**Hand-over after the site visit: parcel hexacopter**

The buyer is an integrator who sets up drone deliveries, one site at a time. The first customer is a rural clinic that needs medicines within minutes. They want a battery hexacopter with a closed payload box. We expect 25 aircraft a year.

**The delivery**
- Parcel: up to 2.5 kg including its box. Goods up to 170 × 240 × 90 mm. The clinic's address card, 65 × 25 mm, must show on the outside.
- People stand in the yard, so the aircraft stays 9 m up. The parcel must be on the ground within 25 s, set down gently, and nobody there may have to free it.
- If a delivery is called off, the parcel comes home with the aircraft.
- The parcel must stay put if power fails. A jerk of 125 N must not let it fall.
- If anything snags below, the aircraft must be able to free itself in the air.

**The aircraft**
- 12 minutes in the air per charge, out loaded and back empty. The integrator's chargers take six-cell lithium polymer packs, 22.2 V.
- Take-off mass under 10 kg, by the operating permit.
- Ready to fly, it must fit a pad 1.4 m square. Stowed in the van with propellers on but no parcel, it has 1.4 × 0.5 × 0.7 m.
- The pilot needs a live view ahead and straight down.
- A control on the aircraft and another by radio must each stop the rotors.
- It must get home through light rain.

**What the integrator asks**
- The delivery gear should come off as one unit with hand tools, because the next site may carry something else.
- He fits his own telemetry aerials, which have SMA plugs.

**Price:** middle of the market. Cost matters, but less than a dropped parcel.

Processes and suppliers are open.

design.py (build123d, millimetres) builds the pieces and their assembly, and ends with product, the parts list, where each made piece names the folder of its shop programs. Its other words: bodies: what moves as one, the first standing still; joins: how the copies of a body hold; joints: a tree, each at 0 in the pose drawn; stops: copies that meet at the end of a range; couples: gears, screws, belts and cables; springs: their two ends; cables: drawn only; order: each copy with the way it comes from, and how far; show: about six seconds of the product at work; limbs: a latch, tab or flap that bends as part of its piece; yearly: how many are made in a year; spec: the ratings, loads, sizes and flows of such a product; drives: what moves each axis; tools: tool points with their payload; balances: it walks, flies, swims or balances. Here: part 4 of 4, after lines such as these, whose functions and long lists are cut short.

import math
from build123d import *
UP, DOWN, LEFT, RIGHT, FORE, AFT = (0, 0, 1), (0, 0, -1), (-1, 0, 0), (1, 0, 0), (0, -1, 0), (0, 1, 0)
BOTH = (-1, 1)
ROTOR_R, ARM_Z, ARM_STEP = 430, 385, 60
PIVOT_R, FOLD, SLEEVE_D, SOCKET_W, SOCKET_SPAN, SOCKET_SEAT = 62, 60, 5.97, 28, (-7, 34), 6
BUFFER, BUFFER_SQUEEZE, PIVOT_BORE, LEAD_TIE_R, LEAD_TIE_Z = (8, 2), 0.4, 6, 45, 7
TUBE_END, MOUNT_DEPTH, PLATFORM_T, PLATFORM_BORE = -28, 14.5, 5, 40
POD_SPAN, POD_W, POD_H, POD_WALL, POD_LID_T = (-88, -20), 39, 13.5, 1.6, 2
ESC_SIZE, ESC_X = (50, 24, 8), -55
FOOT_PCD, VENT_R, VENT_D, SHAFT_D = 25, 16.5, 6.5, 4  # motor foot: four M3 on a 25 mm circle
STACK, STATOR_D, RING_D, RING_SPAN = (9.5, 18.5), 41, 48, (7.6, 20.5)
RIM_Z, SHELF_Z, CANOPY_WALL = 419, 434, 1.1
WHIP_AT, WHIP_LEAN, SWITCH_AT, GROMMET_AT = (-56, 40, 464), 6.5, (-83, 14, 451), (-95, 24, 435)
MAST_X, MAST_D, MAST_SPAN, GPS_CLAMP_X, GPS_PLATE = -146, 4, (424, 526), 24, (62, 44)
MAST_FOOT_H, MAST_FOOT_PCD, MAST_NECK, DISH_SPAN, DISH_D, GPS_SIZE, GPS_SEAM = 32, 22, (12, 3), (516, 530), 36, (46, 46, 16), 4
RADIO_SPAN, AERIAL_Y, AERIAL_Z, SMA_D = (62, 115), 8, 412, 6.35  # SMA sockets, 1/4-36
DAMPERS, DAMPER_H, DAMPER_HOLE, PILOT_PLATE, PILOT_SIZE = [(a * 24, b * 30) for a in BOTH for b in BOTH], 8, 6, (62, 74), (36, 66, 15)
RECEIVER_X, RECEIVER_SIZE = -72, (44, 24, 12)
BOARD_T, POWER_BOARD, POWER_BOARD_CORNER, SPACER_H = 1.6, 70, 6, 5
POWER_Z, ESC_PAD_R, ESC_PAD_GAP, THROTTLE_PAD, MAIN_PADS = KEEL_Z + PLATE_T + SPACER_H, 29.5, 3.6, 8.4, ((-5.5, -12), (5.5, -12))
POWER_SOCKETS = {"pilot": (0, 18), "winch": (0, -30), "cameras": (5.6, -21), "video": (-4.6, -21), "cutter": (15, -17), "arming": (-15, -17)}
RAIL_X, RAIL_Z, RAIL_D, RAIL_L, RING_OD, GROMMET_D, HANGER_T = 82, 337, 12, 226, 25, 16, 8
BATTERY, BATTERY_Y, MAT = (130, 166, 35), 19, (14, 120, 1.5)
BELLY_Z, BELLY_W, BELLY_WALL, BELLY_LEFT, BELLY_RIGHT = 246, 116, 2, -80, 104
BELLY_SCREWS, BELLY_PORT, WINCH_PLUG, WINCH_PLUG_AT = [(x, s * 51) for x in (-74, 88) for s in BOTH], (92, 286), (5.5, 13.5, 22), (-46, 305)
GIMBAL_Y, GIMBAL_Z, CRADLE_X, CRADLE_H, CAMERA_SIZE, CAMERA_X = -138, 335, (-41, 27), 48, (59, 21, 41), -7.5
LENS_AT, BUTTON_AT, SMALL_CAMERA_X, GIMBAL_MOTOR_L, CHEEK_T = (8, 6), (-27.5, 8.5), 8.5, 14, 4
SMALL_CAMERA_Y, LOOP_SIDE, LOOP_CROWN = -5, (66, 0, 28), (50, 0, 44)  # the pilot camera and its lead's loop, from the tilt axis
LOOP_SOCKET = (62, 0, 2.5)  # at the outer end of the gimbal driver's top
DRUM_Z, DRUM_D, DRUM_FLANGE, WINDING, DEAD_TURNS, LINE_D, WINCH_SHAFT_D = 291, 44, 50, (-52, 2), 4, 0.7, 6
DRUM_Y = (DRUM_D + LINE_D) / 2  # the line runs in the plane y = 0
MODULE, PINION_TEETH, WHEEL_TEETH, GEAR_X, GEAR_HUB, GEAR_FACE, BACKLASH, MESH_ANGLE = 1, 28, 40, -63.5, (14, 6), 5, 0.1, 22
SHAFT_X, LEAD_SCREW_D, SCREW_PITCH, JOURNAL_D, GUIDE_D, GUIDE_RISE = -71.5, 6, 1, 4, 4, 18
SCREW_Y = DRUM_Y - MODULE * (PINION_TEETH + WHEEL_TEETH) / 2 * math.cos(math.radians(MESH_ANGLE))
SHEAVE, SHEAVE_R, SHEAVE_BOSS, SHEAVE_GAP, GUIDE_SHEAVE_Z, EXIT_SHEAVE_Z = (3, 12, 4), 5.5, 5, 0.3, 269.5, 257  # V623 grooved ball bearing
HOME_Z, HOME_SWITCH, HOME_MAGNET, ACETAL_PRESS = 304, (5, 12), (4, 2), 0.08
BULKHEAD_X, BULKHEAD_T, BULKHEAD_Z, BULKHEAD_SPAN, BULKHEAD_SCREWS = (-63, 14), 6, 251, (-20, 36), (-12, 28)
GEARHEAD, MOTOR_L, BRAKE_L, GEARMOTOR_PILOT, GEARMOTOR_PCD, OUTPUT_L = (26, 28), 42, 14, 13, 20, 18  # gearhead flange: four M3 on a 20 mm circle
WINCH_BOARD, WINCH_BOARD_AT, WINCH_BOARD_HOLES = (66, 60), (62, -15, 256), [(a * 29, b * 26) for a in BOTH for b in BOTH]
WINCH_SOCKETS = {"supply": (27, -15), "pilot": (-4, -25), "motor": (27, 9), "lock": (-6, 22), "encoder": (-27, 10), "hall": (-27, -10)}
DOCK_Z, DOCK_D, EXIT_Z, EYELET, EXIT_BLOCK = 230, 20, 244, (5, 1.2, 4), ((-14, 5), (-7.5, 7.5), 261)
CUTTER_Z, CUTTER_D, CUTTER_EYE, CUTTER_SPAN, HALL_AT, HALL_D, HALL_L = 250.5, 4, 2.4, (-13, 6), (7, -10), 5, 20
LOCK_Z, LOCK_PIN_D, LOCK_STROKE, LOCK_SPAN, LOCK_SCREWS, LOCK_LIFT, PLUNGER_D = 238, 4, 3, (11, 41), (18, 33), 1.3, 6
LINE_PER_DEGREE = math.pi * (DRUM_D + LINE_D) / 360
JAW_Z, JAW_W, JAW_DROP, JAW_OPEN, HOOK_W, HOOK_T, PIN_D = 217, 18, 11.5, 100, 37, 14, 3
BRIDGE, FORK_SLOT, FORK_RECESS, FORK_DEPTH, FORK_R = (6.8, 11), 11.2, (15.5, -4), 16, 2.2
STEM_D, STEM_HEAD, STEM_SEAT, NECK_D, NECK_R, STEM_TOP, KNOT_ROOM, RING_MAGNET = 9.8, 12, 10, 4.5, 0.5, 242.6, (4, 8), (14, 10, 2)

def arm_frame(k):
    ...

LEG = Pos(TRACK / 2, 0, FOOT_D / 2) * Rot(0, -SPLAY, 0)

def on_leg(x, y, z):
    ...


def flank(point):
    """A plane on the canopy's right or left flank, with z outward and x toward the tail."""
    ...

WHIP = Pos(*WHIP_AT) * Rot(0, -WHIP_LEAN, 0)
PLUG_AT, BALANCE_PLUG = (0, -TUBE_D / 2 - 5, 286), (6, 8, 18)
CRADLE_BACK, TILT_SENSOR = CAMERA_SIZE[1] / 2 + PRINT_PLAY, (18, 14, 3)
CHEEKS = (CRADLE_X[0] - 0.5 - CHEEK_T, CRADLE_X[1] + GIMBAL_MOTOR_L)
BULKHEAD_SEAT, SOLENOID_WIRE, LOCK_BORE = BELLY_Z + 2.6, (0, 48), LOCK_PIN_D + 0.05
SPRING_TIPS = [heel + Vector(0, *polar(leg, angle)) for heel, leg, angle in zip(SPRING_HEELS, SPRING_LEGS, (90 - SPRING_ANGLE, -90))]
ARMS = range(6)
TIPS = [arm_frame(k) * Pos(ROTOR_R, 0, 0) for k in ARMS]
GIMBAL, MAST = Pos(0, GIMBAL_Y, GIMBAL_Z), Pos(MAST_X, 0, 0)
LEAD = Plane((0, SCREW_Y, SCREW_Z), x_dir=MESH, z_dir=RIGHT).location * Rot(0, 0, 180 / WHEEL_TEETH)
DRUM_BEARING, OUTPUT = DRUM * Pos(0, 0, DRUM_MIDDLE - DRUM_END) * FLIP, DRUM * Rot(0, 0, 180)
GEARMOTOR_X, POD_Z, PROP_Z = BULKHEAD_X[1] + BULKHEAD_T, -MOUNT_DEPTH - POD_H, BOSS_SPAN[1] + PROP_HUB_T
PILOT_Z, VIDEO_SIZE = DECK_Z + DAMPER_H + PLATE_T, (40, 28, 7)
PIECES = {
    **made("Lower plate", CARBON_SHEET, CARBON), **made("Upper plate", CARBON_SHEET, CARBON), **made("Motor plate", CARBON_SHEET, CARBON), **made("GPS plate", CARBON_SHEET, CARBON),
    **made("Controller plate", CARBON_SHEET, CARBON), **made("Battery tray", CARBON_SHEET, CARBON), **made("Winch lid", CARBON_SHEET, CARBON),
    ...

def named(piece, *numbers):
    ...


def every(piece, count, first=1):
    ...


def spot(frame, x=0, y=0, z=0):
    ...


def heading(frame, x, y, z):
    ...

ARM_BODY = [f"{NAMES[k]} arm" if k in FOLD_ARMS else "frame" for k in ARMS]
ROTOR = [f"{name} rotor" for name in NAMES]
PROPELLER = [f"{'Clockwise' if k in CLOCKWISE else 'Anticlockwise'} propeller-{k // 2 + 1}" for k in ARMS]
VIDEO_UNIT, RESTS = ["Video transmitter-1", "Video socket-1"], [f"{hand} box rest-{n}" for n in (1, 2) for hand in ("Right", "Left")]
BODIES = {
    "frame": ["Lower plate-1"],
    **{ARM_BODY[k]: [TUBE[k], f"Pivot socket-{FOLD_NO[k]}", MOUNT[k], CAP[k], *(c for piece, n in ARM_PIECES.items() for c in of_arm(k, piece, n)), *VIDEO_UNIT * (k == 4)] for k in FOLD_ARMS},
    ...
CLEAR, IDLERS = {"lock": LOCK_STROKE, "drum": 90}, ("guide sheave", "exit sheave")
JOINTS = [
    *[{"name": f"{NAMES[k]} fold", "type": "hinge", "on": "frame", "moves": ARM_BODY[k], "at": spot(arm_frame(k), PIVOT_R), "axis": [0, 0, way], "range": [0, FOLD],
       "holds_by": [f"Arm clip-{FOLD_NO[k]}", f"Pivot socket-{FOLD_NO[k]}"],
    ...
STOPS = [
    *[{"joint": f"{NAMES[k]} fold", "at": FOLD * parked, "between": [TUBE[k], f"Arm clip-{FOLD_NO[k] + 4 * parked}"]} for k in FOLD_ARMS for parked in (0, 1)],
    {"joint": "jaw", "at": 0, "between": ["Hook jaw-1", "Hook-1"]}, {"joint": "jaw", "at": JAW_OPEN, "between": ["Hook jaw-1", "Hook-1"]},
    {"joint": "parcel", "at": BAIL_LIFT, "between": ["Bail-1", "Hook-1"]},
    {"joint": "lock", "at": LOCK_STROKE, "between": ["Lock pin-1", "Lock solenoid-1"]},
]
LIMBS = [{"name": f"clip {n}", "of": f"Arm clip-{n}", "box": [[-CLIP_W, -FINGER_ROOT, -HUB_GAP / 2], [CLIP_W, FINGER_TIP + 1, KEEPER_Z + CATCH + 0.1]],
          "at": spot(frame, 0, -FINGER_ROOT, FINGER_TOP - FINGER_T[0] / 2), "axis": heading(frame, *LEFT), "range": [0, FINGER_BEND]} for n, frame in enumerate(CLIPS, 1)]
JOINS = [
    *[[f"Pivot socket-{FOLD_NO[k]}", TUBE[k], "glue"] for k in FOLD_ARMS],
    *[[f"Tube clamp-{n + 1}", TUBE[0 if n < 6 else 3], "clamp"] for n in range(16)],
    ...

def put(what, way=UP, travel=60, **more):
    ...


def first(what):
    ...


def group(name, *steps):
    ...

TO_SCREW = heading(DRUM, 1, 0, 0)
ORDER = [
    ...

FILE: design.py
    group("drive train", first("Bulkhead-1"), put(["Drum bearing outer-1", "Drum bearing inner-1"], RIGHT), put("Guide rod-1", RIGHT), put("Home switch-1", LEFT), put("@guide", RIGHT, 110),
          put("@drum", RIGHT, 110), put("@gearmotor", RIGHT), put("Set screw-3", heading(OUTPUT, 1, 0, 0)), put("Drum gear-1", LEFT), put("Set screw-1", TO_SCREW, 12), put("Guide gear-1", LEFT),
          put("Set screw-4", heading(LEAD, 1, 0, 0)), put("Encoder magnet-1", LEFT), {"put": ["Wound line-1"], "in_place": "wound"}),
    group("winch lid", first("Winch lid-1"), put("Line keeper-1", DOWN)),
    group("cameras", first("Camera cradle-1"), put(["Gimbal motor bell-1", "Gimbal motor base-1"], RIGHT), put(every("Gimbal screw", 2), LEFT, 80),
          put("Action camera-1", AFT), put("Action camera lens-1", FORE), put("Cradle back-1", AFT), put(every("Cradle screw", 2), AFT), put("Tilt sensor-1", AFT),
          put("Pilot camera-1"), put("Pilot camera lens-1", FORE)),
    group("gimbal", first("Camera bracket-1"), put("@cameras", FORE), put("Gimbal pin-1", LEFT), put(every("Gimbal screw", 2, 3), RIGHT), put("Gimbal controller-1", RIGHT)),
    group("winch", first("Winch housing-1"), put(every("Housing insert", 4)), put(every("Housing insert", 8, 5), DOWN), put("Exit eyelet-1", DOWN), {"put": ["Line cutter-1"], "path": [[0, -16, 0], [0, 0, 80]]},
          put(["Sheave-2", "Sheave inner ring-2"], UP, 80), {"put": ["Sheave pin-1"], "path": [[0, -16, 0], [0, 0, 80]]}, put("Hall switch-1", UP, 100),
          {"put": ["Lock solenoid-1", "Lock pin-1"], "path": [[0, 8, 0], [0, 0, -30]]}, put(every("Solenoid screw", 2), UP, 80),
          put("Encoder-1"), put("Winch board-1", UP, 80), put(every("Winch board screw", 4), UP, 80), put("@drive train", UP, 80), put(every("Bulkhead screw", 4), DOWN),
          put("@winch lid"), put("Battery tray-1"), put(every("Housing screw", 4)), put("Battery mat-1"), put("Winch plug-1", RIGHT),
          put(RESTS, DOWN), put(every("Housing screw", 8, 5), DOWN, 80), put(every("Rest pad", 4), DOWN),
          put("@gimbal"), put(every("Camera bracket bolt", 2)), put(every("Camera bracket nut", 2), DOWN)),
    put(every("Rail", 2), AFT, 240), put(named("Rail spacer", 1, 3), FORE, 90), put(named("Rail spacer", 2, 4), AFT, 90),
    *[step for n, way in enumerate((FORE, AFT) * 2, 1) for step in (group(f"tray clamp {n}", first(f"Tray clamp-{n}"), put(f"Clamp insert-{n}")), put(f"@tray clamp {n}", way, 30))],
    put(named("Rail plug", 1, 3), FORE), put(named("Rail plug", 2, 4), AFT),
    {"put": ["@winch"], "path": [[0, 0, -70], [0, -300, 0]]}, put(every("Tray bolt", 4), DOWN),
    # With every lead plugged into the power board, the controller's plate is snapped over the port
    put("Controller plate-1"), put("Flight controller-1"),
    {"put": every("Strap", 2), "in_place": "threaded"}, put(every("Buckle", 2), FORE), put("Battery-1", AFT, 200), {"put": every("Battery strap", 2), "in_place": "threaded"},
    put("Main plug-1", FORE, 20), put("Balance plug-1", FORE, 20), {"put": ["Cable tie-1"], "in_place": "tied"},
    group("canopy", first("Canopy-1"), put("Whip aerial-1", heading(WHIP, 0, 0, 1)), put("Arming switch-1", heading(flank(SWITCH_AT).location, 0, 0, 1)),
          put("Canopy grommet-1", heading(flank(GROMMET_AT).location, 0, 0, 1))),
    put("@canopy"), put(every("Canopy knob", 3)), put(PROPELLER), put(every("Propeller cap", 6)), put(every("Propeller screw", 12)),
    group("parcel", first("Box lid-1"), put("Bail-1", DOWN), put(["Lid pin-1", "Bail pin-1"], RIGHT)),
    group("box", first("Box-1"), put("Label-1", FORE), put("Label frame-1", FORE), put(every("Rivet", 2), FORE)),
    group("jaw", first("Hook jaw-1"), put("Jaw spring-1", AFT)),
    group("hook", first("Hook-1"), put("Hook stem-1", DOWN), put("Hook magnet-1"), put("@jaw", DOWN), put("Jaw pin-1", RIGHT)),
    group("load", {"put": ["@parcel"]}, put("@box", DOWN), put("Closing tape-1", RIGHT), put("Closing tape-2", LEFT), {"put": ["@hook"], "path": [[0, 0, -2.8], [0, -30, 0], [0, 0, 60]]}),
    put("@load", DOWN, 50, aside={"Lock pin-1": [0, LOCK_STROKE, 0]}),
]


# Cables

def run(body, frame, *points):
    """Points of a cable on one body: x, y, z, and where it matters the cable's direction."""
    return [[body, spot(frame, *p[:3]), *([heading(frame, *p[3])] if len(p) > 3 else [])] for p in points]


def fixed(*points):
    return run("frame", Location(), *points)


def cable(d, finish, *runs):
    return {"d": d, "finish": finish, "through": [point for one in runs for point in one]}


SLEEVE, RED, BLACK_WIRE = "#161616 fabric", "#d8281e plastic", "black rubber"
PAD_Z, ESC_END, ESC_Z = POWER_Z + BOARD_T, ESC_X + ESC_SIZE[0] / 2, -MOUNT_DEPTH - POD_WALL - ESC_SIZE[2] / 2


def arm_cables(k):
    body, root, tip, pad = ARM_BODY[k], arm_frame(k), TIPS[k], PAD_Z - ARM_Z
    leads = [cable(3, SLEEVE, run("frame", root, (ESC_PAD_R, s * ESC_PAD_GAP, pad, UP), (LEAD_TIE_R, s * 1.7, LEAD_TIE_Z - 1.2, RIGHT)),
                   run(body, root, (PIVOT_R, s * 6.5, 1, RIGHT), (PIVOT_R + 40, s * 5, 0, RIGHT)),
                   run(body, tip, (-60, s * 2 - 3, -5, RIGHT), (-26, s * 2 - 3, -7, RIGHT), (-8, s * 2 - 5, -8, RIGHT), (9, s * 2 - 11, -21, DOWN), (-3, s * 2 - 15, -33, LEFT),
                       (-17, s * 2 - 9, -25), (ESC_END, s * 2 - 6, ESC_Z, LEFT))) for s in BOTH]
    signal = cable(1.5, BLACK_WIRE, run("frame", root, (ESC_PAD_R, THROTTLE_PAD, pad, UP), (LEAD_TIE_R, 1.7, LEAD_TIE_Z + 1.8, RIGHT)), run(body, root, (PIVOT_R, 5.5, 5, RIGHT), (PIVOT_R + 40, 3, 4, RIGHT)),
                   run(body, tip, (-60, 3, -5, RIGHT), (-22, 3, -8, RIGHT), (-12, 2, -15, DOWN), (-20, 1, -21, LEFT), (ESC_END, 1, ESC_Z, LEFT)))
    phases = cable(6, SLEEVE, run(body, tip, (ESC_END, 7, ESC_Z, RIGHT), (-16, 10, -23.5), (2, 15, -34, RIGHT), (15, 8, -25), (VENT_R, 0, -9, UP), (VENT_R, 0, STACK[0] - 1.2, UP)))
    return [*leads, signal, phases]


PLUG_TOP, PLUG_BOTTOM, LEG_DOWN = PLUG_AT[2] + 22, PLUG_AT[2] - 22, heading(LEG, 0, 0, -1)
BATTERY_END, PILOT_TOP, BOARD_TOP = BATTERY_Y + BATTERY[1] / 2, PILOT_Z + PILOT_SIZE[2] - 4, WINCH_BOARD_AT[2] + BOARD_T


def power_socket(name):
    return (*POWER_SOCKETS[name], PAD_Z, UP)


def winch_socket(name, way=UP):
    x, y = WINCH_SOCKETS[name]
    return (WINCH_BOARD_AT[0] + x, WINCH_BOARD_AT[1] + y, BOARD_TOP, way)


def over_rail(side, z):
    """From the hub's front window, clear of the battery, to the outside of the right rail."""
    return [(12 + side, -70, 366, DOWN), (30, -76 + side, z, RIGHT), (RAIL_X, -74 + side, z, RIGHT)]


def at_port(dx, dz):
    return BELLY_PORT[0] + dx, -BELLY_W / 2, BELLY_PORT[1] + dz, AFT


def at_winch_plug(end):
    return BELLY_RIGHT + WINCH_PLUG[0] / 2, WINCH_PLUG_AT[0], WINCH_PLUG_AT[1] + end * WINCH_PLUG[2] / 2, DOWN


GROMMET = Pos(0, 0, RIM_Z) * flank(GROMMET_AT).location
CAMERA_LOOP = GIMBAL * Pos(0, SMALL_CAMERA_Y, 0)

# Supply rails
#   22.2 V, about 51 A in loaded hover and 120 A peak: battery, anti-spark main plug, power board (10 AWG); six 40 A speed controllers on 16 AWG pairs in the arms, three phases to each motor.
#   5 V, 3 A: step-down converter with a 2 A fuse of its own; flight controller, and through it GPS head, receiver and telemetry radio; arming switch and the gates that it opens.
#   12 V, 1.5 A: step-down converter with a 1.5 A fuse of its own; gimbal driver, pilot camera and video transmitter. The driver has its tilt command from the flight
#     controller and its angle from the tilt sensor on the cradle.
#   22.2 V through a 3 A fuse and the yellow plug: winch board. Its H-bridge drives the gearmotor (1.3 A, limited to 2.1 A), its two transistors the brake's release (0.2 A)
#     and the lock solenoid (0.17 A); its own 5 V regulator feeds encoder, dock switch and home switch. The motor's current tells it touch-down, release and a snag:
#     when the load goes, it pays out one more metre and stops. Reeling in, it slows and opens the lock at the home switch, and stops when the dock switch is on and the current rises.
#   22.2 V through a 1 A fuse and two transistors in series: line cutter (0.5 A). The flight controller arms and fires it, so it works with the winch board dead.
#   The arming switch feeds AND gates in the six throttle lines, the cutter's two lines and, on the winch board, those of bridge, brake and lock. Open, or with its wire broken,
#     it stops the rotors, and brake and lock fall shut, whatever the processors do. The main plug cuts everything. The action camera runs on its own cell.
CABLES = [
    *[c for k in ARMS for c in arm_cables(k)],
    # The battery's leads leave its tail face, so that they follow it out
    *[cable(5.5, RED, fixed((50 + 4 * s, BATTERY_END, 346, AFT), (68, 120 - 4 * s, 353, RIGHT), (104 - 4 * s, 84, 355), (134 - 3 * s, 18, 350 + 3 * s), (137 + 3 * s, -12, 346 + 3 * s, FORE),
                            (124 + 4 * s, -24, 331), (*on_leg(4 * s, PLUG_AT[1], PLUG_TOP), LEG_DOWN))) for s in (1, -1)],
    *[cable(5.5, SLEEVE, fixed((*on_leg(4 * s, PLUG_AT[1], PLUG_BOTTOM), LEG_DOWN), (141 + 4 * s, -42, 254, FORE), (129 + 4 * s, -68, 280, UP), (112 + 4 * s, -86 + 3 * s, 332, UP), (86, -86 + 3 * s, 352 + 3 * s, LEFT),
                               (30, -88 + 3 * s, 346, LEFT), (x - 3, -74, 366, UP), (x * 1.2, -50, 387, AFT), (x * 1.6, y - 16, 393, AFT), (x, y, PAD_Z, DOWN))) for s, (x, y) in zip(BOTH, MAIN_PADS)],
    cable(4, RED, fixed((60, BATTERY_END, 352, AFT), (72, 111, 358, RIGHT), (100, 80, 361), (124, 26, 361), (128, -14, 364, FORE), (128, -38, 352, DOWN), (138, -32, 316),
                        (*on_leg(10 + BALANCE_PLUG[0] / 2, PLUG_AT[1], PLUG_AT[2] - 2), LEG_DOWN))),
    cable(3.5, SLEEVE, fixed(power_socket("pilot"), (-4, 6, 398), (-10, 0, 407.5, LEFT), (-32, 0, 408, LEFT), (-44, 0, 422, UP), (-31, 0, 442, RIGHT), (-8, 0, PILOT_TOP, DOWN))),
    cable(6, SLEEVE, fixed((MAST_X + GPS_SIZE[0] / 2 + 3, 0, DISH_SPAN[1] + 5, (1, 0, -1)), (-118, 8, 514), (-135, 24, 478, DOWN), (-122, 26, 450)), run("frame", GROMMET, (0, 0, 0, DOWN)),
          fixed((-70, 22, 430, RIGHT), (-28, 18, 451, RIGHT), (-8, 18, PILOT_TOP + 4, DOWN))),
    *[cable(d, finish, fixed((RECEIVER_X - RECEIVER_SIZE[0] / 2, -6, 411 - k, LEFT), (-108, -6, 412 - k), (-119, 10, 421 - k, AFT), (-112, 30, 416 - k), (-96, 36, 414 - k, RIGHT), (-50, 30, 418 - k),
                             (-26, 9, 443 - k, RIGHT), (-5 - k, 9, PILOT_TOP, DOWN))) for k, d, finish in ((0, 3.5, RED), (4, 3, BLACK_WIRE))],
    cable(1.8, BLACK_WIRE, fixed((RECEIVER_X + 10, RECEIVER_SIZE[1] / 2, 410, AFT), (-58, 34, 424, UP)), run("frame", WHIP, (0, 0, -5, UP))),
    cable(2, BLACK_WIRE, run("frame", Pos(0, 0, RIM_Z) * flank(SWITCH_AT).location, (0, 0, -14, DOWN)), fixed((-54, -2, 432), (-42, -14, 414), (-26, -14, 408, RIGHT), (-10, -15, 403, DOWN), (*power_socket("arming")[:3], DOWN))),
    cable(3, BLACK_WIRE, fixed((RADIO_SPAN[0], 0, 411, LEFT), (46, 0, 422, UP), (26, 0, 442, LEFT), (8, 0, PILOT_TOP, DOWN))),
    cable(4, SLEEVE, fixed(power_socket("winch"), (3, -42, 392, FORE), (6, -58, 386), *over_rail(2.2, 351), (103, -58, 340), at_winch_plug(1))),
    cable(4, SLEEVE, fixed(at_winch_plug(-1), (117, -56, 283), (110, -72, 281, LEFT), (97, -70, 284), at_port(2.5, -1.5), (92, -44, 280), winch_socket("supply", DOWN))),
    cable(3, "#d8d8d4 plastic", fixed((8, -18, PILOT_TOP, UP), (8, -34, 440, FORE), (8, -52, 424, DOWN), (9, -64, 403, DOWN), *over_rail(-2.2, 356), (100, -76, 330, DOWN), (106, -76, 302),
                                     (116, -74, 284), (104, -80, 277, LEFT), (91, -70, 282), at_port(-2.5, -1.5), (78, -46, 280), winch_socket("pilot", DOWN))),
    cable(2, BLACK_WIRE, fixed(power_socket("cutter"), (13, -34, 390, FORE), (12, -58, 384), *over_rail(0, 347), (98, -74, 326, DOWN), (95, -74, 300), at_port(0, 3), (72, -48, 286),
                               (30, -44, 274), (10, -36, 259, LEFT), (0, -24, CUTTER_Z + 1, AFT), (0, CUTTER_SPAN[0], CUTTER_Z, AFT))),
    cable(2, BLACK_WIRE, fixed((-8, -18, PILOT_TOP, UP), (-8, -34, 440, FORE), (-8, -52, 424, DOWN), (-7, -66, 403, DOWN), (-4, -96, 396, FORE), (22, -118, 372), (58, -114, 352, DOWN),
                               (62, GIMBAL_Y + 10, GIMBAL_Z - 4, FORE))),
    cable(1.4, BLACK_WIRE, run("camera", GIMBAL, (TILT_SENSOR[0] / 2, CRADLE_BACK + 3, 0, RIGHT), (26, 20, 6)), run("frame", GIMBAL, (40, 13, 22), (50, 5, 14), (51, 4, 2.5, DOWN))),
    cable(4, SLEEVE, fixed(power_socket("cameras"), (0, -44, 398, FORE), (-2, -96, 392, FORE), (20, -120, 368), (52, -116, 352, DOWN), (56, GIMBAL_Y + 10, GIMBAL_Z - 4, FORE))),
    *[cable(1.4, finish, run("frame", GIMBAL, (62, -10, k - 4, FORE), (68 + k, -18, -10, DOWN), (56, -16, -19 - k, LEFT), (CHEEKS[1] - 2.5, -8 + k, -14 - k / 2, AFT)))
      for k, finish in ((-1.8, "#e8d020 plastic"), (0, "#e09020 plastic"), (1.8, RED))],
    # The pilot camera's lead stands in a free loop, which swings forward as the camera tilts down
    cable(4, SLEEVE, run("frame", CAMERA_LOOP, (*LOOP_SOCKET, UP), LOOP_SIDE), run("camera", CAMERA_LOOP, LOOP_CROWN, (SMALL_CAMERA_X + 15.5, 0, CRADLE_H / 2 + 17, LEFT))),
    cable(1.5, BLACK_WIRE, fixed(power_socket("video")), run("frame", arm_frame(4), (LEAD_TIE_R, -1.7, LEAD_TIE_Z + 1.8, RIGHT)), run(ARM_BODY[4], arm_frame(4), (PIVOT_R, -5.5, 5, RIGHT), (PIVOT_R + 40, -3, 4, RIGHT)),
          run(ARM_BODY[4], TIPS[4], (-60, 6, -4, RIGHT), (-20, 7, -7, RIGHT), (-6, 13, -22, DOWN), (-22, 14, -33.5, LEFT))),
    cable(3.6, BLACK_WIRE, fixed(winch_socket("motor"), (90, -7, 278), (GEARMOTOR_X + GEARHEAD[1] + MOTOR_L - 2, DRUM_Y - GEARHEAD[0] / 2, DRUM_Z, AFT))),
    cable(2.4, BLACK_WIRE, fixed(winch_socket("lock"), (56, 18, 270, AFT), (46, 46, 263, LEFT), (12, SOLENOID_WIRE[1], 260, LEFT), (*SOLENOID_WIRE, BELLY_Z + 1, DOWN), (0, LOCK_SPAN[1], LOCK_Z, FORE))),
    cable(2, BLACK_WIRE, fixed(winch_socket("hall"), (28, -28, 270), (16, -27, 264, LEFT), (HALL_AT[0], -18, 259, AFT), (*HALL_AT, DOCK_Z + 0.5 + HALL_L, DOWN))),
    cable(2, BLACK_WIRE, fixed(winch_socket("hall"), (32, -28, 280), (12, -32, 300, LEFT), (-58, -28, 309, LEFT), (-74, -19, 306, AFT), (BULKHEAD_X[0] + BULKHEAD_T - HOME_SWITCH[1], SCREW_Y, HOME_Z, RIGHT))),
    cable(2.4, BLACK_WIRE, fixed(winch_socket("encoder"), (34, -16, 282), (14, -36, 298, LEFT), (-56, -34, 311, LEFT), (-75.5, -14, 311, AFT), (-76.5, DRUM_Y - 10, DRUM_Z + 6, AFT))),
    cable(LINE_D, "#d8d24a fabric", run("line guide", Pos(WINDING[0], 0, 0), (0, 0, DRUM_Z, DOWN), (0, 0, GUIDE_SHEAVE_Z, DOWN), (SHEAVE_R, 0, GUIDE_SHEAVE_Z - SHEAVE_R, RIGHT)),
          fixed((-SHEAVE_R, 0, EXIT_SHEAVE_Z + SHEAVE_R, RIGHT), (0, 0, EXIT_SHEAVE_Z, DOWN), (0, 0, EXIT_Z, DOWN)), run("hook", Location(), (0, 0, STEM_TOP, DOWN), (0, 0, JAW_Z + BRIDGE[0] + KNOT_ROOM[1] / 2, DOWN))),
]


def flying(turns):
    return {name: 360 * turns for name in ROTOR}


def paid_out(length):
    return {"drum": length / LINE_PER_DEGREE, **{name: math.degrees(length / SHEAVE_R) for name in IDLERS}}


SHOWN_DROP = 300

product = {
    "name": "Delivery hexacopter with tether winch",
    "yearly": 25,
    "pieces": PIECES,
    "bodies": BODIES,
    "joins": JOINS,
    "joints": JOINTS,
    "stops": STOPS,
    "limbs": LIMBS,
    "couples": [
        {"follows": "lead screw", "drive": "drum", "ratio": -PINION_TEETH / WHEEL_TEETH, "between": ["Guide gear-1", "Drum gear-1"]},
        {"follows": "line guide", "drive": "lead screw", "ratio": -SCREW_PITCH / 360, "between": ["Line guide-1", "Lead screw-1"]},
        {"follows": "line", "drive": "drum", "ratio": LINE_PER_DEGREE, "drum": "Drum-1"}],
    "springs": [{"copy": "Jaw spring-1", "from": ["hook", spot(Pos(0, 0, JAW_Z), *SPRING_TIPS[0])], "to": ["jaw", spot(Pos(0, 0, JAW_Z), *SPRING_TIPS[1])]}],
    "drives": [
        *[{"joint": ROTOR[k], "by": [f"Stator-{k + 1}", f"Magnet ring-{k + 1}"], "rated": 0.35, "peak": 0.54, "speed": 39000, "brake": False} for k in ARMS],
        {"joint": "drum", "by": ["Winch gearmotor-1", "Winch gearmotor shaft-1"], "rated": 1.24, "peak": 1.96, "speed": 1068, "brake": True},
        {"joint": "lock", "by": ["Lock solenoid-1", "Lock pin-1"], "rated": 3, "peak": 5, "speed": 100, "brake": False},
        {"joint": "camera tilt", "by": ["Gimbal motor base-1", "Gimbal motor bell-1"], "rated": 0.03, "peak": 0.06, "speed": 200, "brake": False}],
    "tools": [{"on": "Hook jaw-1", "at": [0, 0, JAW_Z - JAW_DROP], "payload_kg": 2.5}],
    "balances": True,
    "cables": CABLES,
    "order": ORDER,
    "show": [
        {"move": {**flying(2), "camera tilt": 75}, "seconds": 1.2, "steady": True},
        {"move": {**flying(2.5), "lock": LOCK_STROKE}, "seconds": 0.3, "steady": True},
        {"move": {**flying(5), **paid_out(SHOWN_DROP)}, "seconds": 1.5, "steady": True},
        {"move": {**flying(5.5), **paid_out(SHOWN_DROP + 2), "parcel": 2}, "seconds": 0.3, "steady": True},
        {"move": {**flying(6.5), "jaw": JAW_OPEN}, "seconds": 0.6, "steady": True},
        {"move": {**flying(9), **paid_out(0), "parcel": -SHOWN_DROP}, "seconds": 1.5, "steady": True},
        {"move": {**flying(10), "lock": 0, "camera tilt": 0}, "seconds": 0.6, "steady": True}],
    "spec": {"grams": 6350, "volts": 22.2, "watts": 950, "run_hours": 0.2,
             "loads": [{"on": "Hook jaw-1", "newtons": 125, "way": DOWN, "at": [0, 0, JAW_Z - JAW_DROP]}, {"on": "Box-1", "newtons": 25, "way": DOWN}]},
}
